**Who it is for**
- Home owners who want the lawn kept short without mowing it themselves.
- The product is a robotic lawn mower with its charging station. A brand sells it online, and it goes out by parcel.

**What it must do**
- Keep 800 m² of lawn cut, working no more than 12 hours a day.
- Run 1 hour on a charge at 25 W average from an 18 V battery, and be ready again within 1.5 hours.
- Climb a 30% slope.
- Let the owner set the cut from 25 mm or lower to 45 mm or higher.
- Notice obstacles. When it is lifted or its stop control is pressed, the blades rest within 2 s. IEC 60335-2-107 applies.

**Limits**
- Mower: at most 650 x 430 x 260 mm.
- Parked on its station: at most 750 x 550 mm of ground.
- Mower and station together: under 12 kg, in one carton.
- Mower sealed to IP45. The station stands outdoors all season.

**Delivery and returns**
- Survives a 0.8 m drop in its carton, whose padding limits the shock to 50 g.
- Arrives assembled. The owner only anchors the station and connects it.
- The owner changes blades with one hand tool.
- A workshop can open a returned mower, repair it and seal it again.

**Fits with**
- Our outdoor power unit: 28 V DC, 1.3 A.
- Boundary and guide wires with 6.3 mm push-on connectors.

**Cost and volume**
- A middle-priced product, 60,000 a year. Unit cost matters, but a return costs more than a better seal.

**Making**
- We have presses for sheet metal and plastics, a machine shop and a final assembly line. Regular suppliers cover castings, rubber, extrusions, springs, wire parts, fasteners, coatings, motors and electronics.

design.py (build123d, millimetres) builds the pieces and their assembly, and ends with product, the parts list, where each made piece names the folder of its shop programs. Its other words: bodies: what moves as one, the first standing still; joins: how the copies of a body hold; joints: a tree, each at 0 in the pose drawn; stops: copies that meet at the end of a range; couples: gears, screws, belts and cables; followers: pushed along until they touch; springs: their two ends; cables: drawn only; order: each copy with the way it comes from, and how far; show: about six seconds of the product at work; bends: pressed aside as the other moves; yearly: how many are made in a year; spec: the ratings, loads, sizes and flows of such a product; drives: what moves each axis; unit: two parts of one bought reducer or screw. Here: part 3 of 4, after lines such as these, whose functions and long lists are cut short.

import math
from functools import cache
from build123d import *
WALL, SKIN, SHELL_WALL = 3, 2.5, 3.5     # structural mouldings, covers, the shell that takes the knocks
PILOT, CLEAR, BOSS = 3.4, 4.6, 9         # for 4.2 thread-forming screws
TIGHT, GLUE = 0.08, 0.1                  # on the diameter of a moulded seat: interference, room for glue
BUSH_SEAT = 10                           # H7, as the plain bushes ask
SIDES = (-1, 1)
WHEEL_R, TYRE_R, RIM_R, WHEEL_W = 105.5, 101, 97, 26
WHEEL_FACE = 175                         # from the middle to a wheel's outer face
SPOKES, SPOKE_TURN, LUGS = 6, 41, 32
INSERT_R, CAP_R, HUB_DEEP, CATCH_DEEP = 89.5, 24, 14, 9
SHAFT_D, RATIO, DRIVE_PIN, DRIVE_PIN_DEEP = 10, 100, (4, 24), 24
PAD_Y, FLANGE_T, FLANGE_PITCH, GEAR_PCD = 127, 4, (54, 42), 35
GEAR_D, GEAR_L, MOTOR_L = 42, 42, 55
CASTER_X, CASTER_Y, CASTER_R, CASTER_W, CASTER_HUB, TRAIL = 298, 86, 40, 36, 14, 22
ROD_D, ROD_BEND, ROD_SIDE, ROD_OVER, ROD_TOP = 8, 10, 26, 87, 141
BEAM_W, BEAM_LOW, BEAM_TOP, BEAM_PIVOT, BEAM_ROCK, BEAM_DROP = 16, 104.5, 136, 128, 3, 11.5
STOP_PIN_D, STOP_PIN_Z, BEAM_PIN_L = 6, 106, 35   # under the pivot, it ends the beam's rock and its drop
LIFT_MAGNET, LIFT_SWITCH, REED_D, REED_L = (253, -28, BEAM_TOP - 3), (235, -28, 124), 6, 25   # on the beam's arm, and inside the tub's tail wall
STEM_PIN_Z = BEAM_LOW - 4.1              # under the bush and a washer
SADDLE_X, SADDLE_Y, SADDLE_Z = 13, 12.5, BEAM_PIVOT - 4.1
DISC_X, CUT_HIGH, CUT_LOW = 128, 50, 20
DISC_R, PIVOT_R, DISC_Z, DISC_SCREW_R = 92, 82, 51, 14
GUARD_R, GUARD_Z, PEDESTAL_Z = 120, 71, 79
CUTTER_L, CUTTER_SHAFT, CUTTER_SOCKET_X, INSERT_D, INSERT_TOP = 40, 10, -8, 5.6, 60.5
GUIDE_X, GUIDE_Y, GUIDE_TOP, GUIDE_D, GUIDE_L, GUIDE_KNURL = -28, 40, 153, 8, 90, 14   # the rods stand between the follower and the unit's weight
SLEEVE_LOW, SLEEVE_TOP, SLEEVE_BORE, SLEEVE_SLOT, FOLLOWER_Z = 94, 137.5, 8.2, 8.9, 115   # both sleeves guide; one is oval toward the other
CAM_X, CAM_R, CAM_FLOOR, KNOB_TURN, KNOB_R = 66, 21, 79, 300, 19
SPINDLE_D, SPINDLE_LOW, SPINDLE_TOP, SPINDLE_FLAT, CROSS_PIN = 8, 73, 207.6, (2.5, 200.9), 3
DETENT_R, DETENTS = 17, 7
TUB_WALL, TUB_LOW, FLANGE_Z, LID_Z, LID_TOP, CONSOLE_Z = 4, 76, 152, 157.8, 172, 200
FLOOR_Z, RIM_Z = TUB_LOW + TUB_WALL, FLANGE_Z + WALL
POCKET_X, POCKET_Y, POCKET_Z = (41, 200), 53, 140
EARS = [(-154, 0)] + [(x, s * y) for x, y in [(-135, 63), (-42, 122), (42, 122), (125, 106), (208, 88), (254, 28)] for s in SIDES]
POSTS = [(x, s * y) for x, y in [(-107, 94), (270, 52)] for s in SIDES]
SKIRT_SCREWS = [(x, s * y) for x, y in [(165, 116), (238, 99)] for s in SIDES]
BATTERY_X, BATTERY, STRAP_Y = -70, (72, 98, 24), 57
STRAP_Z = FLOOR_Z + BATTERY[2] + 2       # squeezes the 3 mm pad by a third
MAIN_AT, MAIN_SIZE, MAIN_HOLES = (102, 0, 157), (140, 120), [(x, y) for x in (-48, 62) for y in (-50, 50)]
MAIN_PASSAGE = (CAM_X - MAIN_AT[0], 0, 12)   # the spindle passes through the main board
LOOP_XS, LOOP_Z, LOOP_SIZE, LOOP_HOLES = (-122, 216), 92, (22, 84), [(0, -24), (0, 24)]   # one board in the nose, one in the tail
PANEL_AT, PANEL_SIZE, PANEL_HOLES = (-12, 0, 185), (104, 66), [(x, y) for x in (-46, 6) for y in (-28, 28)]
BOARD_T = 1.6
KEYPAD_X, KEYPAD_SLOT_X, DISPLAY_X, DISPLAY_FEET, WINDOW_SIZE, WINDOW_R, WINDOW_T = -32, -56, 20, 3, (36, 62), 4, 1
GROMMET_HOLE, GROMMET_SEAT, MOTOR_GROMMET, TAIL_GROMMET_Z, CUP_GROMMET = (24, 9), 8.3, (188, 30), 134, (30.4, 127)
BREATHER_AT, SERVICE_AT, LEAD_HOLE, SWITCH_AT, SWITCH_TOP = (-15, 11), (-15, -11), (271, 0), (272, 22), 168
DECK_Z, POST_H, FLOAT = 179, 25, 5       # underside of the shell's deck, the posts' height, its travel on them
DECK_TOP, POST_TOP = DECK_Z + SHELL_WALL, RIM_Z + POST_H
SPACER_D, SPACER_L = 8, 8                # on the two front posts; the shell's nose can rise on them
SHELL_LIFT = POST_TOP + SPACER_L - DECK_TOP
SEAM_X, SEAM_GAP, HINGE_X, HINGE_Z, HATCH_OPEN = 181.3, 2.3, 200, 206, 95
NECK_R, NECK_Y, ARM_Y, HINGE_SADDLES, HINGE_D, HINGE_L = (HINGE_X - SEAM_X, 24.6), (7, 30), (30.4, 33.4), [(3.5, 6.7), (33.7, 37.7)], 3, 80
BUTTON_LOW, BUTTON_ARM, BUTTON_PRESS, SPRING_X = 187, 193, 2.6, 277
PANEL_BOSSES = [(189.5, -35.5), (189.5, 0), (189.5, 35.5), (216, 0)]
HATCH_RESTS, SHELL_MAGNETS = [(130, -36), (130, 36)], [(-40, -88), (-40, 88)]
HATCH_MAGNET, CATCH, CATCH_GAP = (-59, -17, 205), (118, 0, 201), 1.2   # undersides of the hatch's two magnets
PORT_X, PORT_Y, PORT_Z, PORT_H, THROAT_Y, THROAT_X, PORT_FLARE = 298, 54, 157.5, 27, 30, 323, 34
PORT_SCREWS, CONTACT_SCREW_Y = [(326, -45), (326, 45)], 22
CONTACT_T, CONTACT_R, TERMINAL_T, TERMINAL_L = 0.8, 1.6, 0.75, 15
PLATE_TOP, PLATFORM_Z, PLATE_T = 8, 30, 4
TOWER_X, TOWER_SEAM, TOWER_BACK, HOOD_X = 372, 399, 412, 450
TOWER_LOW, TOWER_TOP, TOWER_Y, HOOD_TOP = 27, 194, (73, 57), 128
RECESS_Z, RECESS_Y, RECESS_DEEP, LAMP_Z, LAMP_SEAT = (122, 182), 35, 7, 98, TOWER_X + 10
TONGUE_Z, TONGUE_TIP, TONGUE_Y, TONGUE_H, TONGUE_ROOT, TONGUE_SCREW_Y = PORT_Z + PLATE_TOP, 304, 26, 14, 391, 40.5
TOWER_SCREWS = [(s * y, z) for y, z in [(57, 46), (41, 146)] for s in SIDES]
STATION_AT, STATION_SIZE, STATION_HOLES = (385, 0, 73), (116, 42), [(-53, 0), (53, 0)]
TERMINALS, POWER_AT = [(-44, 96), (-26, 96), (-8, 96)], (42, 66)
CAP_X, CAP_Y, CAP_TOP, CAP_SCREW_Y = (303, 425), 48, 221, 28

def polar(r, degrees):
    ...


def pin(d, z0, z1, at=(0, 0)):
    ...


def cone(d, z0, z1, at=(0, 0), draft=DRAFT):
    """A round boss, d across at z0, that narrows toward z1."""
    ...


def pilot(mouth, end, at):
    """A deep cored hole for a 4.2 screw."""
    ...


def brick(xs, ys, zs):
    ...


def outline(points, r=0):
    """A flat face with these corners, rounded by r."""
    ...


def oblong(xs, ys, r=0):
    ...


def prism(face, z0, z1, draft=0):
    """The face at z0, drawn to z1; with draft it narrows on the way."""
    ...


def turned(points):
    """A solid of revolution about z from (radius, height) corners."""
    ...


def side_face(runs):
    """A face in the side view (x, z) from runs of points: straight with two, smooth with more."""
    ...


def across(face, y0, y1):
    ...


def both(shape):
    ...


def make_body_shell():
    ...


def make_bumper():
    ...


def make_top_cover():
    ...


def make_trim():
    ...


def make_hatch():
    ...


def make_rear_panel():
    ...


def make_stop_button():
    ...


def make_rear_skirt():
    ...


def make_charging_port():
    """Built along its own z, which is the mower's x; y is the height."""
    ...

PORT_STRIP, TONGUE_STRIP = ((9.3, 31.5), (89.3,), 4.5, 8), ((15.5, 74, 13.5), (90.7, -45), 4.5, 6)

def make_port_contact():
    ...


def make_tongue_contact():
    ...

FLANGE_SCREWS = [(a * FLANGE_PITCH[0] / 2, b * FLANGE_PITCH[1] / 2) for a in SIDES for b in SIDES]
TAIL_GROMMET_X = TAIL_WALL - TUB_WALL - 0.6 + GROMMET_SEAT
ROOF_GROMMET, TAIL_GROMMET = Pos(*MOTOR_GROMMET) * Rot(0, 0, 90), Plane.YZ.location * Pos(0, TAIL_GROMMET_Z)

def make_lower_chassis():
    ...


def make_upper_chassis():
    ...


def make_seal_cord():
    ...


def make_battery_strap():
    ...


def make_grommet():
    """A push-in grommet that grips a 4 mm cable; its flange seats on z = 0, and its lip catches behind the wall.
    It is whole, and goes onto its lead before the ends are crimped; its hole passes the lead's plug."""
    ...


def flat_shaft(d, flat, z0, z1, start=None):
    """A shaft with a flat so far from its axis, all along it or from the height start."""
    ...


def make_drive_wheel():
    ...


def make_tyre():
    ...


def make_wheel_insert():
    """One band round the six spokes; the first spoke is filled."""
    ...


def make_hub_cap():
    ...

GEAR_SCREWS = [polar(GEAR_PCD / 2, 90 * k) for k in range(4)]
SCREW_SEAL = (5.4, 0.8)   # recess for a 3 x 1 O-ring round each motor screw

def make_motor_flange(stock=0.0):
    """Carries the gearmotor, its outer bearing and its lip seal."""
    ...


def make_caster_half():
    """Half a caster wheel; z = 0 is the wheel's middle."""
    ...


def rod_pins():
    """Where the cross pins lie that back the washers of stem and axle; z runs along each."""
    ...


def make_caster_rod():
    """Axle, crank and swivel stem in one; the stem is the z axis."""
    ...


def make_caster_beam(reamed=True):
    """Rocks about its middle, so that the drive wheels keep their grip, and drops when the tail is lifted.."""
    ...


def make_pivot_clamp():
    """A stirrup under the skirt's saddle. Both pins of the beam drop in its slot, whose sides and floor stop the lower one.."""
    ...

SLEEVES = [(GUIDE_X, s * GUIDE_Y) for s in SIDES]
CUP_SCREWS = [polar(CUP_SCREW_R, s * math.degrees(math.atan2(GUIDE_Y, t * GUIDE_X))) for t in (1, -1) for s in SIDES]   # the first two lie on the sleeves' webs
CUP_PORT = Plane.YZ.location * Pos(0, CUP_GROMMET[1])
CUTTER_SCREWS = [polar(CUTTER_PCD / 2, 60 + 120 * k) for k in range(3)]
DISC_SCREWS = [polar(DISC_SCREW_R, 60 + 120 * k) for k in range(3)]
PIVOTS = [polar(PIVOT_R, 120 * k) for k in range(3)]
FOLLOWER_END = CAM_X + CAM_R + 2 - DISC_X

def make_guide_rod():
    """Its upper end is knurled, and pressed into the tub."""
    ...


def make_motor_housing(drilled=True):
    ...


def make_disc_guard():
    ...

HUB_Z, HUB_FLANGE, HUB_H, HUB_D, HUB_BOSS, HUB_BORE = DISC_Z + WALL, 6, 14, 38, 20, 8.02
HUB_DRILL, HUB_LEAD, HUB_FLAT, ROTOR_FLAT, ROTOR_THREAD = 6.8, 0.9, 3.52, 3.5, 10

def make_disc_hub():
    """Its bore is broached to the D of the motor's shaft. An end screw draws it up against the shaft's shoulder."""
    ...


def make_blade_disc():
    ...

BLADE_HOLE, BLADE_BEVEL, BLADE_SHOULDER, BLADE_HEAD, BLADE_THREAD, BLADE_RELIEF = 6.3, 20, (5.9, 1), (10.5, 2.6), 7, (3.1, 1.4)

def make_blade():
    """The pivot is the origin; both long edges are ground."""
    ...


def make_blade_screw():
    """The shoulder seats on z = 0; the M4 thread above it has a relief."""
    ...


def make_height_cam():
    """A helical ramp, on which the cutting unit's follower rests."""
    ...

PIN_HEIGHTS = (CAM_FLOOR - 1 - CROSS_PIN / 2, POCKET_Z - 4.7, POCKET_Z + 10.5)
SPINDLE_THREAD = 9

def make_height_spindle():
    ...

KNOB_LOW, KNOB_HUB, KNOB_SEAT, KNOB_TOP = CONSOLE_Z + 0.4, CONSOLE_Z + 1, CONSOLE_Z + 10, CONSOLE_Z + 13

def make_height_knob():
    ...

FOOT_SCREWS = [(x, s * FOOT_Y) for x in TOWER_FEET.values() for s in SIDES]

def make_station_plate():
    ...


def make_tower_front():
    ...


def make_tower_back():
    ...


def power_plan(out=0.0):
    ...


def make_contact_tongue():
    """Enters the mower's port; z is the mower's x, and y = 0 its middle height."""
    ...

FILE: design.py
def cap_body(wall=0.0):
    """The tower's cap before its lower edge is cut, or the room in it."""
    (x0, x1), top, knee = CAP_X, CAP_TOP - wall, 27 - wall
    front = Edge.make_three_point_arc((x0 - 2 + wall, -CAP_Y + wall), (x0 + 2 + wall, 0), (x0 - 2 + wall, CAP_Y - wall))
    plan = Face(Wire([front, *Wire.make_polygon([front @ 1, (x1 + 1 - wall, CAP_Y - wall), (x1 + 1 - wall, -CAP_Y + wall), front @ 0], close=False).edges()]))
    body = prism(plan.fillet_2d(7 - wall, plan.vertices()), HOOD_TOP - 4 - wall, CAP_TOP + 5, 1.2)
    side = side_face([[(x0 - 9, 110), (x0 - 9, top - 16)], [(x0 - 9, top - 16), (x0 + 7 + wall * 0.4, top)], [(x0 + 7 + wall * 0.4, top), (x1 - wall - 0.6, top - 3)], [(x1 - wall - 0.6, top - 3), (x1 - wall + 0.4, 110)]])
    side = side.fillet_2d(knee, [v for v in side.vertices() if v.X > 400 and v.Z > 200])
    side = side.fillet_2d(12 - wall, [v for v in side.vertices() if v.X < 330 and v.Z > top - 1])
    end = outline([(-60, 100), (60, 100), (60, top - 33), (CAP_Y - 7 - wall * 0.5, top + 0.5), (-CAP_Y + 7 + wall * 0.5, top + 0.5), (-60, top - 33)])
    end = end.fillet_2d(9 - wall, end.vertices().sort_by(Axis.Y)[-2:])
    return body & across(side, -60, 60) & (Plane.YZ * prism(end, 280, 450))


def cap_hem(up=0.0):
    """All that lies below the cap's lower edge."""
    points = [(260, 215.2), (359, 203), (367, TOWER_TOP + 0.1), (TOWER_BACK + 0.3 + up, TOWER_TOP + 0.1), (TOWER_BACK + 1 + up, HOOD_TOP + 0.2), (480, HOOD_TOP + 0.2), (480, 60), (260, 60)]
    return Plane.XZ * prism(outline([(x, z + up) for x, z in points]), -100, 100)


@cache
def make_tower_cap():
    seats = [(TOWER_SEAM, s * CAP_SCREW_Y) for s in SIDES]
    with BuildPart() as cap:
        add(cap_body())
        add([cap_body(WALL), cap_hem()], mode=Mode.SUBTRACT)
        dish = Location((0, 0, CAP_TOP + 1), (0, 1.45, 0)) * prism(oblong((62, 150), (-31, 31), 10), 0, -2.1, 55)
        add(dish.translate((CAP_X[0] + 7, 0, 0)), mode=Mode.SUBTRACT)  # shallow dish for the hand
        add([cone(BOSS + 0.6, CAP_TOP - 4.6, TOWER_TOP, at) for at in seats])
        add([pilot(TOWER_TOP, CAP_TOP - 6, at) for at in seats], mode=Mode.SUBTRACT)
    return cap.part


def make_display_window():
    with BuildPart() as window:
        with BuildSketch():
            RectangleRounded(*WINDOW_SIZE, WINDOW_R)
        extrude(amount=WINDOW_T)
    return window.part


SPRING_D, SPRING_WIRE, SPRING_FITTED, SPRING_FREE, SPRING_COILS = 10, 0.7, 14.5, 18, 4


def make_button_spring():
    with BuildPart() as spring:
        with BuildSketch():
            Circle(SPRING_D / 2)
            Circle(SPRING_D / 2 - SPRING_WIRE, mode=Mode.SUBTRACT)
        extrude(amount=SPRING_FITTED)
    return spring.part


# ================================================================ circuit boards
# Sockets on the boards' edges: x, y, the way that the mouth faces, poles. On the main board, leads that would do harm in each other's place have different numbers of poles.
SOCKET_KINDS = {2: "Two-pole", 4: "Narrow", 5: "Five-pole", 7: "Seven-pole", 8: "Wide", 9: "Nine-pole"}
MAIN_SOCKETS = {"J1": (-66, -30.75, 180, 7), "J2": (66, 1.25, 0, 5), "J3": (6, -56, 270, 8), "J4": (6, 56, 90, 8), "J5": (66, MOTOR_GROMMET[1], 0, 8), "J6": (-66, -8, 180, 4),
                "J7": (-66, 32.75, 180, 9), "J8": (-66, 10, 180, 4), "J9": (-32, -56, 270, 4), "J10": (66, -34, 0, 2), "J11": (66, -17, 0, 4)}
PANEL_SOCKETS, KEYPAD_SOCKET = {"J1": (48, -16.75, 0, 9)}, (-49, 0, 180)
LOOP_SOCKETS = {"J1": (0, 5, 90, 4)}
STATION_SOCKETS = {"J1": (36, -17, 270, 4), "J2": (-24, 17, 90, 8), "J3": (20, 17, 90, 4)}
BOARD_R, BOARD_HOLE = 5, 3.2


def board(size, holes, passages=()):
    with BuildPart() as pcb:
        with BuildSketch():
            RectangleRounded(*size, BOARD_R)
            with Locations(*holes):
                Circle(BOARD_HOLE / 2, mode=Mode.SUBTRACT)
            for x, y, d in passages:
                with Locations((x, y)):
                    Circle(d / 2, mode=Mode.SUBTRACT)
        extrude(amount=BOARD_T)
    return pcb.part


def make_main_board():
    return board(MAIN_SIZE, MAIN_HOLES, [MAIN_PASSAGE])


def make_panel_board():
    return board(PANEL_SIZE, PANEL_HOLES)


def make_loop_board():
    return board(LOOP_SIZE, LOOP_HOLES)


def make_station_board():
    return board(STATION_SIZE, STATION_HOLES)


# ================================================================ bought parts
def make_socket(poles):
    """Side-entry header of 2.5 mm pitch, with a keyway; its mouth faces +x."""
    half = 1.25 * poles + 1.2
    with BuildPart() as socket:
        add(brick((-4, 4), (-half, half), (0, 6.1)))
        add([brick((-2, 5), (-half + 0.8, half - 0.8), (0.8, 5.2)), brick((-1, 5), (-1, 1), (5, 7))], mode=Mode.SUBTRACT)
    return socket.part


def make_plug(poles):
    half = 1.25 * poles + 0.42
    with BuildPart() as plug:
        add([brick((-2, 6.5), (-half, half), (0.8, 5.2)), brick((0, 6.5), (-0.9, 0.9), (5, 6))])
    return plug.part


def make_keypad_socket():
    """For a flat tail of ten ways at 1 mm pitch; its mouth faces +x."""
    with BuildPart() as socket:
        add(brick((-2.6, 2.6), (-7.6, 7.6), (0, 1.9)))
        add(brick((-1, 3), (-5.6, 5.6), (0.7, 1.3)), mode=Mode.SUBTRACT)
    return socket.part


def make_ring_terminal():
    """For M3; it lies on z = 0, and its wire leaves along +x."""
    with BuildPart() as terminal:
        add([pin(5.7, 0, TERMINAL_T), brick((0, 6), (-1.4, 1.4), (0, TERMINAL_T)), Plane.YZ * pin(4.3, 5, TERMINAL_L, (0, 2.15))])
        add([pin(3.2, -1, 2), Plane.YZ * pin(2.4, 8, TERMINAL_L, (0, 2.15))], mode=Mode.SUBTRACT)
    return terminal.part


def make_tapping_screw(d, length, head, high):
    with BuildPart() as screw:
        add(turned([(0, -length), (0.1 * d, -length), (d / 2, -length + 0.8 * d), (d / 2, 0), (head / 2, 0), (head / 2, 0.58 * high), (0.325 * head, high), (0, high)]))
        with BuildSketch(Plane.XY.offset(high)):
            RegularPolygon(0.4 * d, 6)
        extrude(amount=-0.54 * high, mode=Mode.SUBTRACT)
    return screw.part


def make_machine_screw(d, length, head, high, crown, key):
    with BuildPart() as screw:
        add(turned([(0, -length), (0.39 * d, -length), (d / 2, -length + 0.12 * d), (d / 2, 0), (head / 2, 0), (head / 2, crown[0]), (crown[1] / 2, high), (0, high)]))
        with BuildSketch(Plane.XY.offset(high)):
            RegularPolygon(key / 2, 6, major_radius=False)
        extrude(amount=-0.55 * high, mode=Mode.SUBTRACT)
    return screw.part


def make_ring(bore, outside, z0, z1):
    with BuildPart() as part:
        add(turned([(bore / 2, z0), (outside / 2, z0), (outside / 2, z1), (bore / 2, z1)]))
    return part.part


def make_dowel(d, length):
    with BuildPart() as dowel:
        add(pin(d, 0, length))
        chamfer(dowel.edges().filter_by(GeomType.CIRCLE), d / 10)
    return dowel.part


def make_hinge_pin():
    with BuildPart() as hinge_pin:
        add(pin(HINGE_D, 0, HINGE_L))
        chamfer(hinge_pin.edges().filter_by(GeomType.CIRCLE), 0.3)
    return hinge_pin.part


def make_disc_insert():
    """Melted in from above, so that its flange carries the blade."""
    with BuildPart() as insert:
        add([pin(INSERT_D + TIGHT, DISC_Z, INSERT_TOP), pin(7.9, INSERT_TOP, INSERT_TOP + 1.1)])
        add(pin(4, DISC_Z, INSERT_TOP + 2), mode=Mode.SUBTRACT)
    return insert.part


def make_magnet():
    with BuildPart() as magnet:
        add(pin(10, 0, 3))
        chamfer(magnet.edges().filter_by(GeomType.CIRCLE), 0.15)
    return magnet.part


def make_o_ring(bore, cord):
    with BuildPart() as o_ring:
        Torus((bore + cord) / 2, cord / 2)
    return o_ring.part


def make_lip_seal(bore, outside):
    r, big = bore / 2, outside / 2
    with BuildPart() as seal:
        add(turned([(r + 0.8, 0), (big, 0), (big, 7), (big - 1.2, 7), (big - 1.2, 1.3), (r + 1.8, 1.3), (r + 1.8, 5.5), (r, 5.5), (r, 4.5)]))
    return seal.part


def make_lock_nut():
    with BuildPart() as nut:
        with BuildSketch():
            RegularPolygon(6.5, 6, major_radius=False)
        extrude(amount=6.8)
        add(cone(12.2, 6.8, 9.2, draft=20))
        add(pin(8, -1, 10), mode=Mode.SUBTRACT)
    return nut.part


def make_bush():
    """It is sold oversize; the bore is that which it has once pressed into its H7 seat."""
    r = BUSH_SEAT / 2 + 0.03
    with BuildPart() as bush:
        add(turned([(4.03, 1), (7.5, 1), (7.5, 0), (r, 0), (r, -3.7), (4.7, -4.5), (4.03, -4.5)]))
    return bush.part


def make_axle_cap():
    with BuildPart() as cap:
        add(turned([(3.96, 0), (8, 0), (8, 1.6), (7, 4), (4.5, 5.8), (0, 6.3), (0, 4.8), (3.96, 4.8)]))
    return cap.part


def make_gearbox_case():
    """z = 0 is the mounting face: four M3 on a 35 circle, round a 22 pilot."""
    with BuildPart() as case:
        add(turned([(5.05, -3), (5.05, 0), (8.5, 0), (8.5, 2), (10.97, 2), (10.97, 0), (GEAR_D / 2, 0), (GEAR_D / 2, -GEAR_L), (2.05, -GEAR_L), (2.05, 3 - GEAR_L), (14.5, 3 - GEAR_L), (14.5, -3)]))
        add([pin(3, -8, 1, at) for at in GEAR_SCREWS], mode=Mode.SUBTRACT)
    return case.part


def make_gearbox_output():
    hub = WHEEL_FACE - PAD_Y - HUB_DEEP
    with BuildPart() as output:
        add([pin(28, -16, -3.1), pin(SHAFT_D, -4, hub - 0.2), pin(8, 0, hub + 13)])
        add(Plane.YZ * pin(DRIVE_PIN[0], -6, 6, (0, WHEEL_FACE - PAD_Y - DRIVE_PIN_DEEP)), mode=Mode.SUBTRACT)
    return output.part


def motor_can(d, z0, z1, shaft):
    return turned([(0, z0), (d / 2 - 1.5, z0), (d / 2, z0 + 1.5), (d / 2, z1), (shaft / 2 + 0.05, z1), (shaft / 2 + 0.05, z1 - 6), (12, z1 - 6), (12, z0 + 7), (shaft / 2 + 0.05, z0 + 7), (shaft / 2 + 0.05, z0 + 2), (0, z0 + 2)])


def make_drive_stator():
    with BuildPart() as stator:
        add(motor_can(GEAR_D, -GEAR_L - MOTOR_L, -GEAR_L, 4))
    return stator.part


def make_drive_rotor():
    with BuildPart() as rotor:
        add([pin(4, -GEAR_L - MOTOR_L + 2.1, -20), pin(23, -GEAR_L - MOTOR_L + 8, -GEAR_L - 7), pin(8, 4 - GEAR_L, -16.5)])
    return rotor.part


def make_blade_stator():
    """z = 0 is the mounting face, with three M3 on a 34 circle; the other end has a socket of eight poles."""
    with BuildPart() as stator:
        add([motor_can(46, -CUTTER_L, 0, CUTTER_SHAFT), Pos(CUTTER_SOCKET_X, 0, -CUTTER_L) * Rot(180, 0, 0) * make_socket(8)])
        add([pin(3, -9, 1, at) for at in CUTTER_SCREWS], mode=Mode.SUBTRACT)
    return stator.part


ROTOR_END = PEDESTAL_Z - HUB_Z - 0.5


def make_blade_rotor():
    """The shaft steps down to a D of 8 for the hub, and its end is tapped M4."""
    shoulder = PEDESTAL_Z - HUB_Z - HUB_H
    with BuildPart() as rotor:
        add([pin(CUTTER_SHAFT, 2.1 - CUTTER_L, shoulder), flat_shaft(8, ROTOR_FLAT, shoulder, ROTOR_END), pin(23, 8 - CUTTER_L, -7)])
        add(pin(4, ROTOR_END - ROTOR_THREAD, ROTOR_END), mode=Mode.SUBTRACT)
    return rotor.part


def make_display():
    """It stands on four feet, clear of the leads that come through its board."""
    with BuildPart() as display:
        add([brick((-17, 17), (-29, 29), (DISPLAY_FEET, DISPLAY_FEET + 8.6))] + [pin(3, 0, DISPLAY_FEET, (a * 15, b * 27)) for a in SIDES for b in SIDES])
    return display.part


def make_battery():
    with BuildPart() as pack:
        add(prism(oblong((-BATTERY[0] / 2, BATTERY[0] / 2), (-BATTERY[1] / 2, BATTERY[1] / 2), 5), 0, BATTERY[2]))
        add(brick((20, 37), (-36, -16), (BATTERY[2] - 4, BATTERY[2] + 1)), mode=Mode.SUBTRACT)
    return pack.part


def make_post_plate():
    with BuildPart() as plate:
        add(turned([(2, 0), (7.5, 0), (7.5, 1.5), (3.2, 1.5), (3.2, 7.5), (0, 7.5), (0, 7), (2, 7)]))
    return plate.part


def make_post_rubber():
    with BuildPart() as rubber:
        add(turned([(3.2, 1.5), (7.5, 1.5), (5.5, 9), (5.5, POST_H - 9), (7.5, POST_H - 1.5), (3.2, POST_H - 1.5), (3.2, POST_H - 7.5), (0, POST_H - 7.5), (0, 7.5), (3.2, 7.5)]))
    return rubber.part


def make_plunger_body():
    with BuildPart() as body:
        add(turned([(0, -10.5), (2.5, -10.5), (2.5, 0), (1.53, 0), (1.53, -2.9), (0, -2.9)]))
    return body.part


def make_ball():
    with BuildPart() as ball:
        Sphere(1.5)
    return ball.part


def make_keypad():
    with BuildPart() as keypad:
        with BuildSketch():
            RectangleRounded(58, 62, 6)
        extrude(amount=0.8)
        with BuildSketch(Plane.XY.offset(0.8)):
            with GridLocations(13.5, 19, 4, 3):
                RectangleRounded(10, 15, 3)
        extrude(amount=0.6)
    return keypad.part


def make_block(x, y, z):
    with BuildPart() as block:
        Box(x, y, z, align=(Align.CENTER, Align.CENTER, Align.MIN))
    return block.part


def make_wall_plug(high):
    """A snap-in fitting: an O-ring in its collar seals on the floor, and four slit fingers catch behind it."""
    catch = FLOOR_Z - TUB_LOW + 0.05
    with BuildPart() as plug:
        add(turned([(0, -2.8), (9, -2.8), (9, 0), (7.9, 0), (7.9, -1.15), (5.96, -1.15), (5.96, catch), (6.4, catch), (5.6, catch + 1.6), (5.1, catch + 1.6), (5.1, 0.3), (4, 0.3), (4, high), (0, high)]))
        add([brick((4.5, 7), (-1.5, 1.5), (1, 10)).rotate(Axis.Z, 90 * k) for k in range(4)], mode=Mode.SUBTRACT)
    return plug.part


def make_switch_body():
    """A snap-in door switch; its flange lies on z = 0, and it has a keyed socket below."""
    catch = -WALL - 0.05
    with BuildPart() as body:
        add(turned([(0, -17), (5, -17), (5, -0.5), (5.1, -0.5), (5.1, catch - 2), (5.6, catch - 2), (6.4, catch), (5.95, catch), (5.95, 0), (8.5, 0), (8.5, 2), (3.05, 2), (3.05, -12), (0, -12)]))
        add([brick((5.05, 7), (-1.5, 1.5), (-6, -0.5)).rotate(Axis.Z, 90 * k) for k in range(4)] + [flat_shaft(7, 2.8, -18, -13)], mode=Mode.SUBTRACT)
    return body.part


def make_switch_plug():
    with BuildPart() as plug:
        add([flat_shaft(7.04, 2.8, -17, -13.2), pin(9, -24, -17)])
    return plug.part


def make_switch_plunger():
    """The wide head stays under the button's stem while the shell floats."""
    with BuildPart() as plunger:
        add([pin(18, -2, 0), pin(6, -18, -1)])
    return plunger.part


def latches(half, width):
    """Two sprung latches on a body's sides at y = +-half, that catch behind a wall; and the slits that free them."""
    catch = -WALL - 0.05
    barb = Plane.YZ * prism(outline([(half - 0.2, catch), (half + 0.5, catch), (half, catch - 1.9), (half - 0.2, catch - 1.9)]), -width / 2, width / 2)
    slits = [brick((-width / 2 - 0.5, width / 2 + 0.5), (half - 1.2, half - 0.6), (-9, 0)), brick((-width / 2 - 0.5, width / 2 + 0.5), (half - 1.2, half + 1), (-9, catch - 1.9))]
    slits += [brick((s * width / 2, s * (width / 2 + 0.5)), (half - 1.2, half + 1), (-9, 0)) for s in SIDES]
    return both(barb), [slit for cut in slits for slit in both(cut)]


def make_led():
    with BuildPart() as led:
        add([pin(5.8, 0, 1), pin(5, 1, 6.1), Solid.make_sphere(2.49).translate((0, 0, 6.1)), brick((-1.5, 1.5), (-0.25, 0.25), (-4, 0))])
    return led.part


def make_spade():
    """A 6.3 x 0.8 spade for the loop wires' push-on connectors."""
    barbs, slits = latches(4, 3)
    with BuildPart() as spade:
        add([brick((-1.5, 1.5), (-4, 4), (-5, 0)), brick((-2.5, 2.5), (-5, 5), (0, 1.5)), brick((-0.4, 0.4), (-3.15, 3.15), (0, 9.5))] + barbs)
        add(slits, mode=Mode.SUBTRACT)
    return spade.part


def make_power_socket():
    barbs, slits = latches(5.4, 5)
    with BuildPart() as socket:
        add([prism(power_plan(-0.1), -8, 0), prism(power_plan(2.5), 0, 14)] + barbs)
        add([prism(power_plan(1), 3, 15)] + slits, mode=Mode.SUBTRACT)
        add([pin(1.5, 2, 10, (s * 3, 0)) for s in SIDES])
    return socket.part


# ================================================================ where things stand
MOWER = Pos(0, 0, PLATE_TOP)
CUTTER = MOWER * Pos(DISC_X, 0, 0)
SPINDLE = MOWER * Pos(CAM_X, 0, 0)
ALONG_X, DOWN = Plane.YZ.location, Rot(180, 0, 0)   # a piece's z along the mower's x; a piece upside down
MAIN, PANEL = MOWER * Pos(*MAIN_AT), MOWER * Pos(*PANEL_AT) * DOWN
LOOPS = [MOWER * Pos(x, 0, LOOP_Z) * Rot(0, 0, turn) for x, turn in zip(LOOP_XS, (0, 180))]
STATION = Pos(*STATION_AT) * ALONG_X
BOARDS = [(MAIN, MAIN_SOCKETS), (PANEL, PANEL_SOCKETS), (LOOPS[0], LOOP_SOCKETS), (STATION, STATION_SOCKETS), (LOOPS[1], LOOP_SOCKETS)]
BLADE_MOTOR_AT = CUTTER * Pos(0, 0, PEDESTAL_Z) * DOWN
DETENT_Z = KNOB_LOW - 0.68
SHELL_SENSORS = [(x + 3 * s, y + 3 * s) for (x, y), s in zip(SHELL_MAGNETS, SIDES)]   # a push moves the two readings apart; a lift halves both


def axle(s, y, turn=90):
    """On the drive axle of side s, y from the middle: z points outward, x so many degrees behind upright."""
    return MOWER * Plane((0, s * y, WHEEL_R), x_dir=(math.sin(math.radians(turn)), 0, math.cos(math.radians(turn))), z_dir=(0, s, 0)).location


def wheel(s, z=0.0):
    return axle(s, WHEEL_FACE + z, SPOKE_TURN)


def stem(s):
    return MOWER * Pos(CASTER_X, s * CASTER_Y, 0)


def caster(s, way, out=0.0):
    """On a caster's axle, z pointing to the side way."""
    return stem(s) * Pos(-TRAIL, way * out, CASTER_R) * Rot(-90 * way, 0, 0)


def socket_at(place, x, y, turn, poles=0):
    return place * Pos(x, y, BOARD_T) * Rot(0, 0, turn)


def sockets(poles):
    return [socket_at(place, *row) for place, rows in BOARDS for row in rows.values() if row[3] == poles]


def contact_at(x, y, z, foot, leg):
    return Plane((x, y, z), x_dir=(0, foot, 0), z_dir=(leg, 0, 0)).location


def port_terminal(s):
    y, z = polar(1, 40)
    return MOWER * Plane((PORT_X - 8 - CONTACT_T, s * CONTACT_SCREW_Y, PORT_Z), x_dir=(0, -s * y, z), z_dir=(-1, 0, 0)).location


def tongue_terminal(s):
    return Plane((TONGUE_ROOT + WALL + CONTACT_T, s * TONGUE_SCREW_Y, TONGUE_Z), x_dir=(0, s, -1), z_dir=(1, 0, 0)).location


if __name__ == "__main__":
    screw, small_screw = make_tapping_screw(4.2, 16, 8, 3.49), make_tapping_screw(2.9, 9.5, 5.5, 2.41)
    button_screw, cap_screw = make_machine_screw(4, 8, 7.6, 2.2, (0.5, 3.6), 2.5), make_machine_screw(3, 10, 5.5, 3, (2.7, 5), 2.5)
    bush, washer, push_ring, cross_pin = make_bush(), make_ring(8.4, 16, 0, 1.6), make_ring(ROD_D - TIGHT, 15, 0, 1), make_ring(1.8, CROSS_PIN, -8, 8)
    grommet, post_plate, magnet, screw_seal = make_grommet(), make_post_plate(), make_magnet(), make_o_ring(3, 1)
    terminal, wide_washer = make_ring_terminal(), make_ring(4.3, 12, 0, 1)
    assembly = Compound(children=[
        Location() * make_station_plate(),  # Station plate-1
        ALONG_X * make_tower_front(),  # Tower front-1
        ALONG_X * make_tower_back(),  # Tower back-1
        Location() * make_tower_cap(),  # Tower cap-1
        Pos(0, 0, TONGUE_Z) * ALONG_X * make_contact_tongue(),  # Contact tongue-1
        *[contact_at(TONGUE_ROOT + WALL + CONTACT_T, s * (TONGUE_SCREW_Y + TONGUE_STRIP[2]), TONGUE_Z, -s, -1) * make_tongue_contact() for s in SIDES],  # Tongue contact
        *[tongue_terminal(s) * terminal for s in SIDES],  # Tongue terminal
        *[tongue_terminal(s) * Pos(0, 0, TERMINAL_T) * small_screw for s in SIDES],  # Tongue screw
        STATION * make_station_board(),  # Station board-1
        *[STATION * Pos(*at, BOARD_T) * small_screw for at in STATION_HOLES],  # Station board screw
        ALONG_X * Pos(0, LAMP_Z, LAMP_SEAT + 1) * DOWN * make_led(),  # Status lamp-1
        *[ALONG_X * Pos(*at, TOWER_BACK) * make_spade() for at in TERMINALS],  # Wire terminal
        ALONG_X * Pos(*POWER_AT, TOWER_BACK) * make_power_socket(),  # Power socket-1
        *[ALONG_X * Pos(*at, TOWER_SEAM + WALL) * screw for at in TOWER_SCREWS],  # Tower screw
        *[Pos(TOWER_SEAM, s * CAP_SCREW_Y, TOWER_TOP - WALL) * DOWN * screw for s in SIDES],  # Cap screw
        *[Pos(*at, TOWER_LOW - WALL) * DOWN * screw for at in FOOT_SCREWS],  # Foot screw
        MOWER * make_lower_chassis(),  # Lower chassis-1
        MOWER * make_seal_cord(),  # Seal cord-1
        MOWER * make_upper_chassis(),  # Upper chassis-1
        *[MOWER * Pos(*at, LID_Z + WALL) * screw for at in EARS],  # Lid screw
        MOWER * Pos(*BREATHER_AT, TUB_LOW) * make_wall_plug(5),  # Breather-1
        MOWER * Pos(*SERVICE_AT, TUB_LOW) * make_wall_plug(9),  # Service socket-1
        *[MOWER * Pos(*at, TUB_LOW - 0.575) * make_o_ring(12, 1.5) for at in (BREATHER_AT, SERVICE_AT)],  # Floor O-ring
        MOWER * Pos(*SWITCH_AT, RIM_Z) * make_switch_body(),  # Switch body-1
        MOWER * Pos(*SWITCH_AT, SWITCH_TOP) * make_switch_plunger(),  # Switch plunger-1
        MOWER * Pos(*SWITCH_AT, RIM_Z) * make_switch_plug(),  # Switch plug-1
        MOWER * ROOF_GROMMET * Pos(0, 0, POCKET_Z + WALL - GROMMET_SEAT) * DOWN * grommet,  # Grommet-1
        MOWER * TAIL_GROMMET * Pos(0, 0, TAIL_GROMMET_X) * grommet,  # Grommet-2
        CUTTER * CUP_PORT * Pos(0, 0, CUP_GROMMET[0]) * grommet,  # Grommet-3
        MOWER * Pos(*LIFT_SWITCH) * make_dowel(REED_D, REED_L),  # Lift switch-1
        MOWER * Pos(BATTERY_X, 0, FLOOR_Z) * make_battery(),  # Battery-1
        MOWER * Pos(BATTERY_X, 0, STRAP_Z - 3) * make_block(20, 80, 3),  # Battery pad-1
        MOWER * Pos(BATTERY_X, 0, STRAP_Z) * make_battery_strap(),  # Battery strap-1
        *[MOWER * Pos(BATTERY_X, s * STRAP_Y, STRAP_Z + WALL) * screw for s in SIDES],  # Strap screw
        MAIN * make_main_board(),  # Main board-1
        *[MAIN * Pos(*at, BOARD_T) * small_screw for at in MAIN_HOLES],  # Main board screw
        *[at * make_loop_board() for at in LOOPS],  # Loop board
        *[place * Pos(*at, BOARD_T) * small_screw for place in LOOPS for at in LOOP_HOLES],  # Loop board screw
        PANEL * make_panel_board(),  # Panel board-1
        *[PANEL * Pos(*at, BOARD_T) * small_screw for at in PANEL_HOLES],  # Panel board screw
        *[at * make_socket(8) for at in sockets(8)],  # Wide socket
        *[at * make_plug(8) for at in sockets(8)],  # Wide plug
        *[at * make_socket(4) for at in sockets(4)],  # Narrow socket
        *[at * make_plug(4) for at in sockets(4)],  # Narrow plug
        *[at * make_socket(2) for at in sockets(2)],  # Two-pole socket
        *[at * make_plug(2) for at in sockets(2)],  # Two-pole plug
        *[at * make_socket(5) for at in sockets(5)],  # Five-pole socket
        *[at * make_plug(5) for at in sockets(5)],  # Five-pole plug
        *[at * make_socket(7) for at in sockets(7)],  # Seven-pole socket
        *[at * make_plug(7) for at in sockets(7)],  # Seven-pole plug
        *[at * make_socket(9) for at in sockets(9)],  # Nine-pole socket
        *[at * make_plug(9) for at in sockets(9)],  # Nine-pole plug
        socket_at(PANEL, *KEYPAD_SOCKET) * make_keypad_socket(),  # Keypad socket-1
        MOWER * Pos(DISPLAY_X, 0, PANEL_AT[2]) * make_display(),  # Display-1
        MOWER * Pos(DISPLAY_X, 0, CONSOLE_Z) * make_display_window(),  # Display window-1
        MOWER * Pos(KEYPAD_X, 0, CONSOLE_Z) * make_keypad(),  # Keypad-1
        *[MOWER * Pos(*at, LID_TOP - WALL) * DOWN * make_block(12, 8, 3) for at in SHELL_SENSORS],  # Shell sensor
        *[axle(s, PAD_Y) * make_motor_flange() for s in SIDES],  # Motor flange
        *[axle(s, PAD_Y + 0.6) * make_o_ring(45, 2) for s in SIDES],  # Flange O-ring
        *[axle(s, PAD_Y + FLANGE_T) * Pos(*at) * screw for s in SIDES for at in FLANGE_SCREWS],  # Flange screw
        *[axle(s, PAD_Y + 15) * DOWN * make_lip_seal(SHAFT_D, 19) for s in SIDES],  # Axle seal
        *[axle(s, PAD_Y + 2) * make_ring(13.9, 22, 0, 6) for s in SIDES],  # Axle bearing outer ring
        *[axle(s, PAD_Y + 2) * make_ring(SHAFT_D, 13.8, 0, 6) for s in SIDES],  # Axle bearing inner ring
        *[axle(s, PAD_Y) * make_gearbox_case() for s in SIDES],  # Gearbox case
        *[axle(s, PAD_Y, SPOKE_TURN) * make_gearbox_output() for s in SIDES],  # Gearbox output
        *[axle(s, PAD_Y) * make_drive_stator() for s in SIDES],  # Drive stator
        *[axle(s, PAD_Y) * make_drive_rotor() for s in SIDES],  # Drive rotor
        *[axle(s, PAD_Y + FLANGE_T) * Pos(*at) * cap_screw for s in SIDES for at in GEAR_SCREWS],  # Gearbox screw
        *[axle(s, PAD_Y + SCREW_SEAL[1] / 2) * Pos(*at) * screw_seal for s in SIDES for at in GEAR_SCREWS],  # Gearbox screw seal
        *[wheel(s, -DRIVE_PIN_DEEP) * ALONG_X * make_ring(2.4, DRIVE_PIN[0], -DRIVE_PIN[1] / 2, DRIVE_PIN[1] / 2) for s in SIDES],  # Drive pin
        *[wheel(s) * make_drive_wheel() for s in SIDES],  # Drive wheel
        *[axle(s, WHEEL_FACE, 180) * make_tyre() for s in SIDES],  # Tyre
        *[wheel(s) * make_wheel_insert() for s in SIDES],  # Wheel insert
        *[wheel(s, -HUB_DEEP) * washer for s in SIDES],  # Wheel washer
        *[wheel(s, 1.6 - HUB_DEEP) * make_lock_nut() for s in SIDES],  # Wheel nut
        *[wheel(s) * make_hub_cap() for s in SIDES],  # Hub cap
        *[CUTTER * Pos(*at, GUIDE_TOP - GUIDE_L) * make_guide_rod() for at in SLEEVES],  # Guide rod
        CUTTER * make_motor_housing(),  # Motor housing-1
        CUTTER * ALONG_X * Pos(0, FOLLOWER_Z, FOLLOWER_END - 7) * make_dowel(6, 18),  # Follower pin-1
        CUTTER * make_disc_guard(),  # Disc guard-1
        CUTTER * Pos(0, 0, GUARD_Z - 0.6) * make_o_ring(54, 2),  # Housing O-ring-1

        *[CUTTER * Pos(*at, GUARD_Z - WALL) * DOWN * screw for at in CUP_SCREWS],  # Guard screw
        CUTTER * Pos(0, 0, PEDESTAL_Z - WALL - 7) * make_lip_seal(CUTTER_SHAFT, 22),  # Blade shaft seal-1
        BLADE_MOTOR_AT * make_blade_stator(),  # Blade stator-1
        BLADE_MOTOR_AT * make_blade_rotor(),  # Blade rotor-1
        CUTTER * Pos(CUTTER_SOCKET_X, 0, PEDESTAL_Z + CUTTER_L) * make_plug(8),  # Motor plug-1
        *[CUTTER * Pos(*at, PEDESTAL_Z - WALL) * DOWN * cap_screw for at in CUTTER_SCREWS],  # Blade motor screw
        *[CUTTER * Pos(*at, PEDESTAL_Z - SCREW_SEAL[1] / 2) * screw_seal for at in CUTTER_SCREWS],  # Motor screw seal
        CUTTER * Pos(0, 0, HUB_Z) * make_disc_hub(),  # Disc hub-1
        CUTTER * Pos(0, 0, HUB_Z) * DOWN * wide_washer,  # Hub washer-1
        CUTTER * Pos(0, 0, HUB_Z - 1) * DOWN * button_screw,  # Hub screw-1
        CUTTER * make_blade_disc(),  # Blade disc-1
        *[CUTTER * Pos(*at, DISC_Z) * DOWN * button_screw for at in DISC_SCREWS],  # Disc screw
        *[CUTTER * Pos(*at) * make_disc_insert() for at in PIVOTS],  # Disc insert
        *[CUTTER * Pos(*at, CUT_HIGH) * Rot(0, 0, 120 * k) * make_blade() for k, at in enumerate(PIVOTS)],  # Blade
        *[CUTTER * Pos(*at, DISC_Z) * make_blade_screw() for at in PIVOTS],  # Blade screw
        SPINDLE * make_height_spindle(),  # Height spindle-1
        SPINDLE * make_height_cam(),  # Height cam-1
        SPINDLE * make_height_knob(),  # Height knob-1
        *[SPINDLE * ALONG_X * Pos(0, z) * cross_pin for z in PIN_HEIGHTS],  # Cross pin
        SPINDLE * Pos(0, 0, KNOB_SEAT) * cap_screw,  # Knob screw-1
        SPINDLE * Pos(0, 0, PIN_HEIGHTS[1] + CROSS_PIN / 2) * washer,  # Spindle washer-1
        SPINDLE * Pos(0, 0, POCKET_Z) * DOWN * bush,  # Spindle bush-1
        SPINDLE * Pos(0, 0, CONSOLE_Z) * bush,  # Spindle bush-2
        *[SPINDLE * Pos(0, 0, z) * make_o_ring(7.8, 1.2) for z in (POCKET_Z + 5.3, CONSOLE_Z - 5.3)],  # Spindle O-ring
        SPINDLE * Pos(-DETENT_R, 0, CONSOLE_Z) * make_plunger_body(),  # Detent body-1
        SPINDLE * Pos(-DETENT_R, 0, DETENT_Z) * make_ball(),  # Detent ball-1
        MOWER * make_rear_skirt(),  # Rear skirt-1
        *[MOWER * Pos(*at, RIM_Z) * screw for at in SKIRT_SCREWS],  # Skirt screw
        MOWER * ALONG_X * make_charging_port(),  # Charging port-1
        *[MOWER * Pos(*at, RIM_Z - 0.18) * screw for at in PORT_SCREWS],  # Port screw
        *[MOWER * contact_at(PORT_X - 8 - CONTACT_T, s * (CONTACT_SCREW_Y - PORT_STRIP[2]), PORT_Z, s, 1) * make_port_contact() for s in SIDES],  # Port contact
        *[port_terminal(s) * terminal for s in SIDES],  # Port terminal
        *[port_terminal(s) * Pos(0, 0, TERMINAL_T) * small_screw for s in SIDES],  # Contact screw
        MOWER * Pos(CASTER_X, 0, 0) * make_caster_beam(),  # Caster beam-1
        MOWER * ALONG_X * Pos(0, BEAM_PIVOT, CASTER_X - BEAM_PIN_L / 2) * make_dowel(8, BEAM_PIN_L),  # Beam pin-1
        MOWER * ALONG_X * Pos(0, STOP_PIN_Z, CASTER_X - BEAM_PIN_L / 2) * make_dowel(STOP_PIN_D, BEAM_PIN_L),  # Stop pin-1
        MOWER * Pos(*LIFT_MAGNET) * magnet,  # Lift magnet-1
        *[MOWER * Pos(CASTER_X + s * SADDLE_X, 0, SADDLE_Z) * make_pivot_clamp() for s in SIDES],  # Pivot clamp
        *[MOWER * Pos(CASTER_X + s * SADDLE_X, t * SADDLE_Y, SADDLE_Z - WALL) * DOWN * screw for s in SIDES for t in SIDES],  # Clamp screw
        *[stem(s) * at * bush for s in SIDES for at in (Pos(0, 0, BEAM_LOW) * DOWN, Pos(0, 0, BEAM_TOP))],  # Caster bush
        *[stem(s) * make_caster_rod() for s in SIDES],  # Caster rod
        *[stem(s) * rod_pins()[0] * cross_pin for s in SIDES],  # Stem pin
        *[stem(s) * rod_pins()[1] * cross_pin for s in SIDES],  # Axle pin
        *[stem(s) * Pos(0, 0, STEM_PIN_Z + CROSS_PIN / 2) * washer for s in SIDES],  # Stem washer
        *[stem(s) * Pos(0, 0, BEAM_TOP + 1.3) * push_ring for s in SIDES],  # Push-on ring
        *[caster(s, -1, CASTER_HUB + 0.2) * washer for s in SIDES],  # Axle washer
        *[caster(s, way) * make_caster_half() for s in SIDES for way in SIDES],  # Caster half
        *[caster(s, 1, CASTER_HUB + 0.2) * make_axle_cap() for s in SIDES],  # Axle cap
        *[MOWER * Pos(*at, RIM_Z) * post_plate for at in POSTS],  # Post foot
        *[MOWER * Pos(*at, RIM_Z) * make_post_rubber() for at in POSTS],  # Rubber post
        *[MOWER * Pos(*at, POST_TOP) * DOWN * post_plate for at in POSTS],  # Post head
        *[MOWER * Pos(*at, FLANGE_Z) * DOWN * button_screw for at in POSTS],  # Post screw
        *[MOWER * Pos(*at, DECK_TOP) * button_screw for at in POSTS[2:]],  # Shell screw
        *[MOWER * Pos(*at, POST_TOP) * make_ring(4.3, SPACER_D, 0, SPACER_L) for at in POSTS[:2]],  # Nose spacer
        *[MOWER * Pos(*at, POST_TOP + SPACER_L) * wide_washer for at in POSTS[:2]],  # Nose washer
        *[MOWER * Pos(*at, POST_TOP + SPACER_L + 1) * make_machine_screw(4, 14, 7.6, 2.2, (0.5, 3.6), 2.5) for at in POSTS[:2]],  # Nose screw
        MOWER * make_body_shell(),  # Body shell-1
        MOWER * make_bumper(),  # Bumper-1
        *[MOWER * Pos(*at, DECK_TOP) * magnet for at in SHELL_MAGNETS],  # Shell magnet
        *[MOWER * Pos(*CATCH) * Pos(0, 0, dz) * magnet for dz in (-CATCH_GAP - 3, 0)],  # Catch magnet
        MOWER * make_top_cover(),  # Top cover-1
        MOWER * make_trim(),  # Trim-1
        MOWER * make_rear_panel(),  # Rear panel-1
        *[MOWER * Pos(*at, DECK_Z) * DOWN * screw for at in PANEL_BOSSES],  # Panel screw
        MOWER * make_hatch(),  # Hatch-1
        MOWER * Pos(HINGE_X, -HINGE_L / 2, HINGE_Z) * Rot(-90, 0, 0) * make_hinge_pin(),  # Hinge pin-1
        MOWER * make_stop_button(),  # Stop button-1
        MOWER * Pos(SPRING_X, 0, DECK_TOP) * make_button_spring(),  # Button spring-1
        MOWER * Pos(*HATCH_MAGNET) * magnet,  # Hatch magnet-1
    ])


# ================================================================ the product
def made(name, material, finish, **more):
    return name, {"folder": name.lower().replace(" ", "_"), "material": material, "finish": finish, **more}


def bought(names, what, **more):
    return [(name, {"bought": what, **more}) for name in names]


def tapped(d, pitch, spots, z0, z1, male=False):
    return [{"male": male, "d": d, "pitch": pitch, "from": [*at, z0], "to": [*at, z1]} for at in spots]


def each(name, *numbers):
    """Copies by number; one number n stands for 1 to n."""
    return [f"{name}-{k}" for k in (numbers if len(numbers) > 1 else range(1, numbers[0] + 1))]


def up(x, y, z):
    """A point of the mower, as it stands on the plate."""
    return [x, y, z + PLATE_TOP]


BLACK, DARK, TURQUOISE = "#1b1b1c plastic", "#48494b plastic", "#00bccb plastic"
GEARMOTOR = "brushless motor with planetary gearbox 42 mm, 18 V 15 W, 100:1, Hall sensors"
BLADE_MOTOR = "brushless motor 46 mm, 18 V 25 W, 2500 rpm, two ball bearings, Hall sensors, socket of 8 poles"
POST = "waisted rubber buffer mount 15 x 25 M4, two tapped holes"
PLUNGER = "press-in ball plunger 5 x 10.5, stainless, 6 to 12 N"
STAINLESS = dict(material="stainless steel 304", finish="stainless steel")

pieces = dict([
    made("Station plate", "PP-GF30", "#242425 plastic"), made("Tower front", "ASA", "#38393a plastic"), made("Tower back", "ASA", "#38393a plastic"),
    made("Tower cap", "ASA", TURQUOISE), made("Contact tongue", "ASA", BLACK),
    made("Tongue contact", "phosphor bronze", "nickel", flexible=True), made("Port contact", "phosphor bronze", "nickel"),
    made("Lower chassis", "PP-GF30", BLACK), made("Upper chassis", "PA6-GF30", BLACK), made("Battery strap", "PA6-GF30", BLACK),
    made("Grommet", "rubber EPDM", "black rubber"), made("Display window", "PC", "clear"),
    made("Main board", "FR4", "green"), made("Panel board", "FR4", "green"), made("Loop board", "FR4", "green"), made("Station board", "FR4", "green"),
    made("Motor flange", "PA6-GF30", BLACK), made("Drive wheel", "PP-GF30", BLACK), made("Tyre", "TPE", "#2b2b2c rubber"),
    made("Wheel insert", "ASA", TURQUOISE), made("Hub cap", "PP", BLACK),
    made("Guide rod", **STAINLESS), made("Hinge pin", "stainless spring steel 301", "stainless steel"), made("Motor housing", "acetal (POM)", BLACK), made("Disc guard", "PP-GF30", BLACK), made("Blade disc", "PA6-GF30", BLACK),
    made("Disc hub", "aluminium 6061-T6", "aluminium", threads=tapped(4, 0.7, DISC_SCREWS, 0, HUB_FLANGE)),
    made("Blade", "stainless steel 420", "stainless steel"), made("Blade screw", "bolt steel 23MnB4", "zinc steel", threads=tapped(4, 0.7, [(0, 0)], BLADE_THREAD, BLADE_RELIEF[1], True)),
    made("Height spindle", **STAINLESS, threads=tapped(3, 0.5, [(0, 0)], SPINDLE_TOP, SPINDLE_TOP - SPINDLE_THREAD)), made("Height cam", "acetal (POM)", "white plastic"), made("Height knob", "ASA", "#f26a10 plastic"),
    made("Rear skirt", "PP-GF30", BLACK), made("Charging port", "ASA", BLACK), made("Caster beam", "PA6-GF30", BLACK), made("Pivot clamp", "PA6-GF30", BLACK),
    made("Caster rod", "stainless steel 304", "stainless steel"), made("Caster half", "PP", "#262627 plastic"),
    made("Body shell", "ASA", DARK), made("Bumper", "ASA", "#353637 plastic"), made("Top cover", "ASA", "#909193 plastic"), made("Trim", "ASA", TURQUOISE),
    made("Hatch", "PC", "#08080a plastic"), made("Rear panel", "PC", "#08080a plastic"), made("Stop button", "ASA", "#f26a10 plastic"),
    made("Button spring", "stainless steel 304", "stainless steel"),
    *bought(["Tower screw", "Cap screw", "Foot screw", "Lid screw", "Strap screw", "Flange screw", "Guard screw", "Skirt screw", "Port screw", "Clamp screw", "Panel screw"], "TAPPING 4.2x16", **STAINLESS),
    *bought(["Tongue screw", "Station board screw", "Main board screw", "Loop board screw", "Panel board screw", "Contact screw"], "TAPPING 2.9x9.5", **STAINLESS),
    *bought(["Post screw", "Shell screw", "Disc screw", "Hub screw"], "ISO7380 M4x8", **STAINLESS), *bought(["Gearbox screw", "Blade motor screw", "Knob screw"], "ISO4762 M3x10", **STAINLESS),
    *bought(["Nose screw"], "ISO7380 M4x14", **STAINLESS),   # the screws of motors, hub, disc, posts and knob go in with thread lock
    *bought(["Hub washer", "Nose washer"], "large washer ISO7093 M4, 12 x 1, stainless", grams=0.8, **STAINLESS),
    *bought(["Nose spacer"], "aluminium round spacer M4 x 8, plain, outside 8", material="aluminium 6061-T6", finish="aluminium", grams=0.8),
    *bought(["Disc insert"], "flanged heat-set insert M4 x 9.5, knurl 6.3, for a hole of 5.6", material="brass", finish="brass", grams=1.3, threads=tapped(4, 0.7, [(0, 0)], DISC_Z, INSERT_TOP)),
    *bought(["Wheel washer", "Spindle washer", "Stem washer", "Axle washer"], "ISO7089 M8", **STAINLESS), *bought(["Wheel nut"], "ISO7040 M8", **STAINLESS),
    *bought(["Beam pin"], "centre-grooved pin ISO 8742 8 x 35, stainless", grams=13.7, **STAINLESS), *bought(["Follower pin"], "half-length grooved pin ISO 8745 6 x 18, stainless", grams=4, **STAINLESS),
    *bought(["Cross pin", "Stem pin", "Axle pin"], "slotted spring pin ISO 8752 3 x 16, stainless", grams=0.6, **STAINLESS), *bought(["Drive pin"], "slotted spring pin ISO 8752 4 x 24, stainless", grams=1.5, **STAINLESS),
    *bought(["Stop pin"], "full-length grooved pin ISO 8740 6 x 35, stainless", grams=7.7, **STAINLESS),
    *bought(["Axle bearing outer ring", "Axle bearing inner ring"], "BEARING 6900"),
    *bought(["Flange O-ring"], "ORING 45x2"), *bought(["Housing O-ring"], "ORING 54x2"), *bought(["Spindle O-ring"], "ORING 7.8x1.2"),
    *bought(["Gearbox screw seal", "Motor screw seal"], "ORING 3x1"), *bought(["Floor O-ring"], "ORING 12x1.5"),
    *bought(["Shell magnet", "Catch magnet", "Hatch magnet", "Lift magnet"], "MAGNET 10x3"), *bought(["Status lamp"], "LED 5", finish="green plastic"),
    *bought(["Axle seal"], "rotary shaft seal 10 x 19 x 7, type A, nbr", material="rubber", finish="black rubber", grams=3.5),
    *bought(["Blade shaft seal"], "rotary shaft seal 10 x 22 x 7, type A, nbr", material="rubber", finish="black rubber", grams=5),
    *bought(["Spindle bush", "Caster bush"], "flanged plain bush 8 x 10 x 5.5, flange 15, plastic", material="filled pa6 with solid lubricant", finish="dark grey plastic", grams=0.37),
    *bought(["Push-on ring"], "push-on lock washer 8 mm, stainless", grams=0.4, **STAINLESS), *bought(["Axle cap"], "push-on axle cap 8 mm, domed, black", material="stainless steel 304", finish=BLACK, grams=1.5),
    *bought(["Seal cord"], "EPDM foam sealing cord 4 mm", material="foam", finish="dark grey rubber", grams=7), *bought(["Battery pad"], "self-adhesive EPDM foam tape 20 x 3", material="foam", finish="dark grey rubber", grams=0.7),
    *bought(["Breather"], "snap-in breather vent 12 mm, PTFE membrane, IP67", material="PA6", finish=BLACK, grams=1),
    *bought(["Service socket"], "sealed USB service socket 12 mm with rubber cap, IP67", material="PA6", finish=BLACK, grams=4),
    *bought(["Battery"], "lithium-ion battery pack 18 V 2 Ah, five 18650 cells, with protection board and thermistor", material="PC-ABS", finish=BLACK, grams=310),
    *bought(["Display"], "graphic LCD module 2.1 inch, 128 x 64, 3.3 V", material="glass", finish="#9aa58c plastic", grams=18),
    *bought(["Keypad"], "membrane keypad, 12 keys, self-adhesive, flat tail of 10 ways at 1 mm", material="PET", finish="#55575a plastic", grams=4),
    *bought(["Keypad socket"], "FFC socket, 10 ways at 1 mm, side entry, with a flip lock", material="PA6", finish="white plastic", grams=0.3),
    *bought(["Lift switch"], "reed switch in a barrel 6 x 25, 10 W, 15 to 20 AT, normally open, with lead", material="PA6", finish=BLACK, grams=2),
    *bought(["Shell sensor"], "linear Hall sensor 3.3 V, 60 mV/mT, potted, with lead", material="PA6", finish=BLACK, grams=1),
    *bought(["Switch body", "Switch plunger"], "snap-in plunger switch 12 mm, IP67, 24 V 1 A, normally closed, opens at 2.5 of 6 mm", material="PA6", finish=BLACK, grams=3),
    *bought(["Switch plug"], "sealed keyed plug, 2 poles, IP67, 1 A", material="PA6", finish=BLACK, grams=1),
    *bought(["Port terminal", "Tongue terminal"], "insulated crimp ring lug M3 with a flush barrel, for 0.5 to 1.5 mm2", material="copper, tinned", finish="tin", grams=0.5),
    *[row for poles, kind in SOCKET_KINDS.items() for part, form in (("socket", "side-entry"), ("plug", "keyed"))
      for row in bought([f"{kind} {part}"], f"JST XH {form} {part}, {poles} poles, 3 A", material="PA6", finish="white plastic", grams=poles / 8)],
    *bought(["Motor plug"], "JST XH keyed plug, 8 poles, 3 A", material="PA6", finish="white plastic", grams=1),
    *bought(["Wire terminal"], "snap-in panel spade terminal 6.3 x 0.8 in a nylon body", material="PA6", finish="tin", grams=1),
    *bought(["Power socket"], "sealed snap-in two-pole panel socket 28 V 2 A", material="PA6", finish="white plastic", grams=5),
    *bought(["Gearbox case"], GEARMOTOR, material="steel", finish="blackened steel", grams=235, threads=tapped(3, 0.5, GEAR_SCREWS, 0, -8)),
    *bought(["Gearbox output"], GEARMOTOR, grams=85, threads=tapped(8, 1.25, [(0, 0)], WHEEL_FACE - PAD_Y - HUB_DEEP + 13, WHEEL_FACE - PAD_Y - HUB_DEEP - 0.2, True), **STAINLESS),
    *bought(["Drive stator"], GEARMOTOR, material="steel", finish="zinc steel", grams=215), *bought(["Drive rotor"], GEARMOTOR, material="steel", finish="steel", grams=85),
    *bought(["Blade stator"], BLADE_MOTOR, material="steel", finish="zinc steel", grams=240, threads=tapped(3, 0.5, CUTTER_SCREWS, 0, -9)),
    *bought(["Blade rotor"], BLADE_MOTOR, grams=100, threads=tapped(4, 0.7, [(0, 0)], ROTOR_END, ROTOR_END - ROTOR_THREAD), **STAINLESS),
    *bought(["Post foot", "Post head"], POST, material="zinc steel", finish="zinc steel", grams=3, threads=tapped(4, 0.7, [(0, 0)], 0, 7)),
    *bought(["Rubber post"], POST, material="rubber, 55 shore a", finish="black rubber", grams=3, flexible=True),
    *bought(["Detent body"], PLUNGER, grams=1.1, **STAINLESS), *bought(["Detent ball"], PLUNGER, grams=0.11, **STAINLESS),
])

X, Y, Z = (1, 0, 0), (0, 1, 0), (0, 0, 1)
FRONT, UNDER = (-1, 0, 0), (0, 0, -1)
HANDS = [(1, "left", -1), (2, "right", 1)]
TRAVEL, TAIL_LIFT = 135, 4               # until the drive wheels leave the plate; the angle by which a hand lifts the tail
NOSE_LIFT = round(math.degrees(SHELL_LIFT / (POSTS[2][0] - POSTS[0][0])), 2)
ROLL = math.degrees(1 / WHEEL_R)         # a drive wheel's degrees a millimetre

# Which socket and plug sits where: (board's number, reference) -> number of the copy.
BOARD_COPIES = ["Main board-1", "Panel board-1", "Loop board-1", "Station board-1", "Loop board-2"]
SEATS = [(b, ref, row) for b, (_, rows) in enumerate(BOARDS) for ref, row in rows.items()]
HEADERS = {(b, ref): (kind, k + 1) for poles, kind in SOCKET_KINDS.items() for k, (b, ref, _) in enumerate(s for s in SEATS if s[2][3] == poles)}


def headers(b, part):
    return [f"{kind} {part}-{k}" for (board_number, _), (kind, k) in HEADERS.items() if board_number == b]


def outlet(place, x, z):
    """Where the wires leave a plug or terminal, and the way that they go."""
    start, end = (place * Pos(x - 1, 0, z)).position, (place * Pos(x, 0, z)).position
    return [round(v, 2) for v in end], [round(v, 2) for v in end - start]


def mouth(b, ref):
    return outlet(socket_at(BOARDS[b][0], *BOARDS[b][1][ref]), 6.5, 3)


def put(copies, way=None, travel=0, **more):
    return {"put": [copies] if isinstance(copies, str) else copies, **({"from": list(way), "travel": travel} if way else {}), **more}


def group(name, *steps):
    return {"group": name, "steps": list(steps)}


def fit_board(b, screws, way, travel):
    """A board is soldered aside and screwed in; then its plugs go on."""
    name = BOARD_COPIES[b].lower()
    plugs = [put(plug, path=[[6.5 * v for v in mouth(b, ref)[1]], [travel * v for v in way]]) for plug, ref in zip(headers(b, "plug"), [r for n, r in HEADERS if n == b])]
    display = [put("Keypad socket-1", way, 20), put("Display-1", Z, 20)] if b == 1 else []
    return [group(name, put(BOARD_COPIES[b]), put(headers(b, "socket"), way, 20), *display), put("@" + name, way, travel), put(screws, way, travel), *plugs]


def fit_drive(k, hand, s):
    out, inward = (0, s, 0), (0, -s, 0)
    motor = [f"{part}-{k}" for part in ("Gearbox case", "Gearbox output", "Drive stator", "Drive rotor")]
    four, (z, x) = range(4 * k - 3, 4 * k + 1), polar(1, SPOKE_TURN)
    # The bearing goes on first: its inner ring lies on a hollow anvil, through which the shaft is drawn in by its M8 end. The gearbox's pilot then pushes the outer ring into the flange.
    gearmotor = group(f"{hand} gearmotor", put([f"Axle bearing outer ring-{k}", f"Axle bearing inner ring-{k}"]), put(motor, inward, 50))
    return [group(f"{hand} drive", put(f"Motor flange-{k}"), put(f"Axle seal-{k}", inward, 25), put([f"Flange O-ring-{k}", *each("Gearbox screw seal", *four)], inward, 10),
                  gearmotor, put(f"@{hand} gearmotor", inward, 60), put(each("Gearbox screw", *four), out, 65), put(f"Drive pin-{k}", (x, 0, z), 25)),
            put(f"@{hand} drive", out, 110), put(each("Flange screw", *four), out, 70)]


def fit_wheel(k, hand, s):
    out = (0, s, 0)
    return [group(f"{hand} wheel", put(f"Drive wheel-{k}"), put(f"Tyre-{k}", in_place="poured"), put(f"Wheel insert-{k}", out, 20)),   # the tyre is injected round the wheel
            put(f"@{hand} wheel", out, 40), put(f"Wheel washer-{k}", out, 25), put(f"Wheel nut-{k}", out, 25), put(f"Hub cap-{k}", out, 20)]


def fit_caster(k, hand, s):
    return [group(f"{hand} caster wheel", put(f"Caster half-{2 * k - 1}"), put(f"Caster half-{2 * k}", Y, 20)),
            group(f"{hand} caster", put(f"Caster rod-{k}"), put(f"Axle pin-{k}", Plane(rod_pins()[1]).z_dir, 20), put(f"Axle washer-{k}", Y, 45), put(f"@{hand} caster wheel", Y, 45), put(f"Axle cap-{k}", Y, 15), put(f"Stem pin-{k}", X, 20), put(f"Stem washer-{k}", Z, 50)),
            put(f"@{hand} caster", UNDER, 50), put(f"Push-on ring-{k}", Z, 15)]


order = [
    put("Station plate-1"),
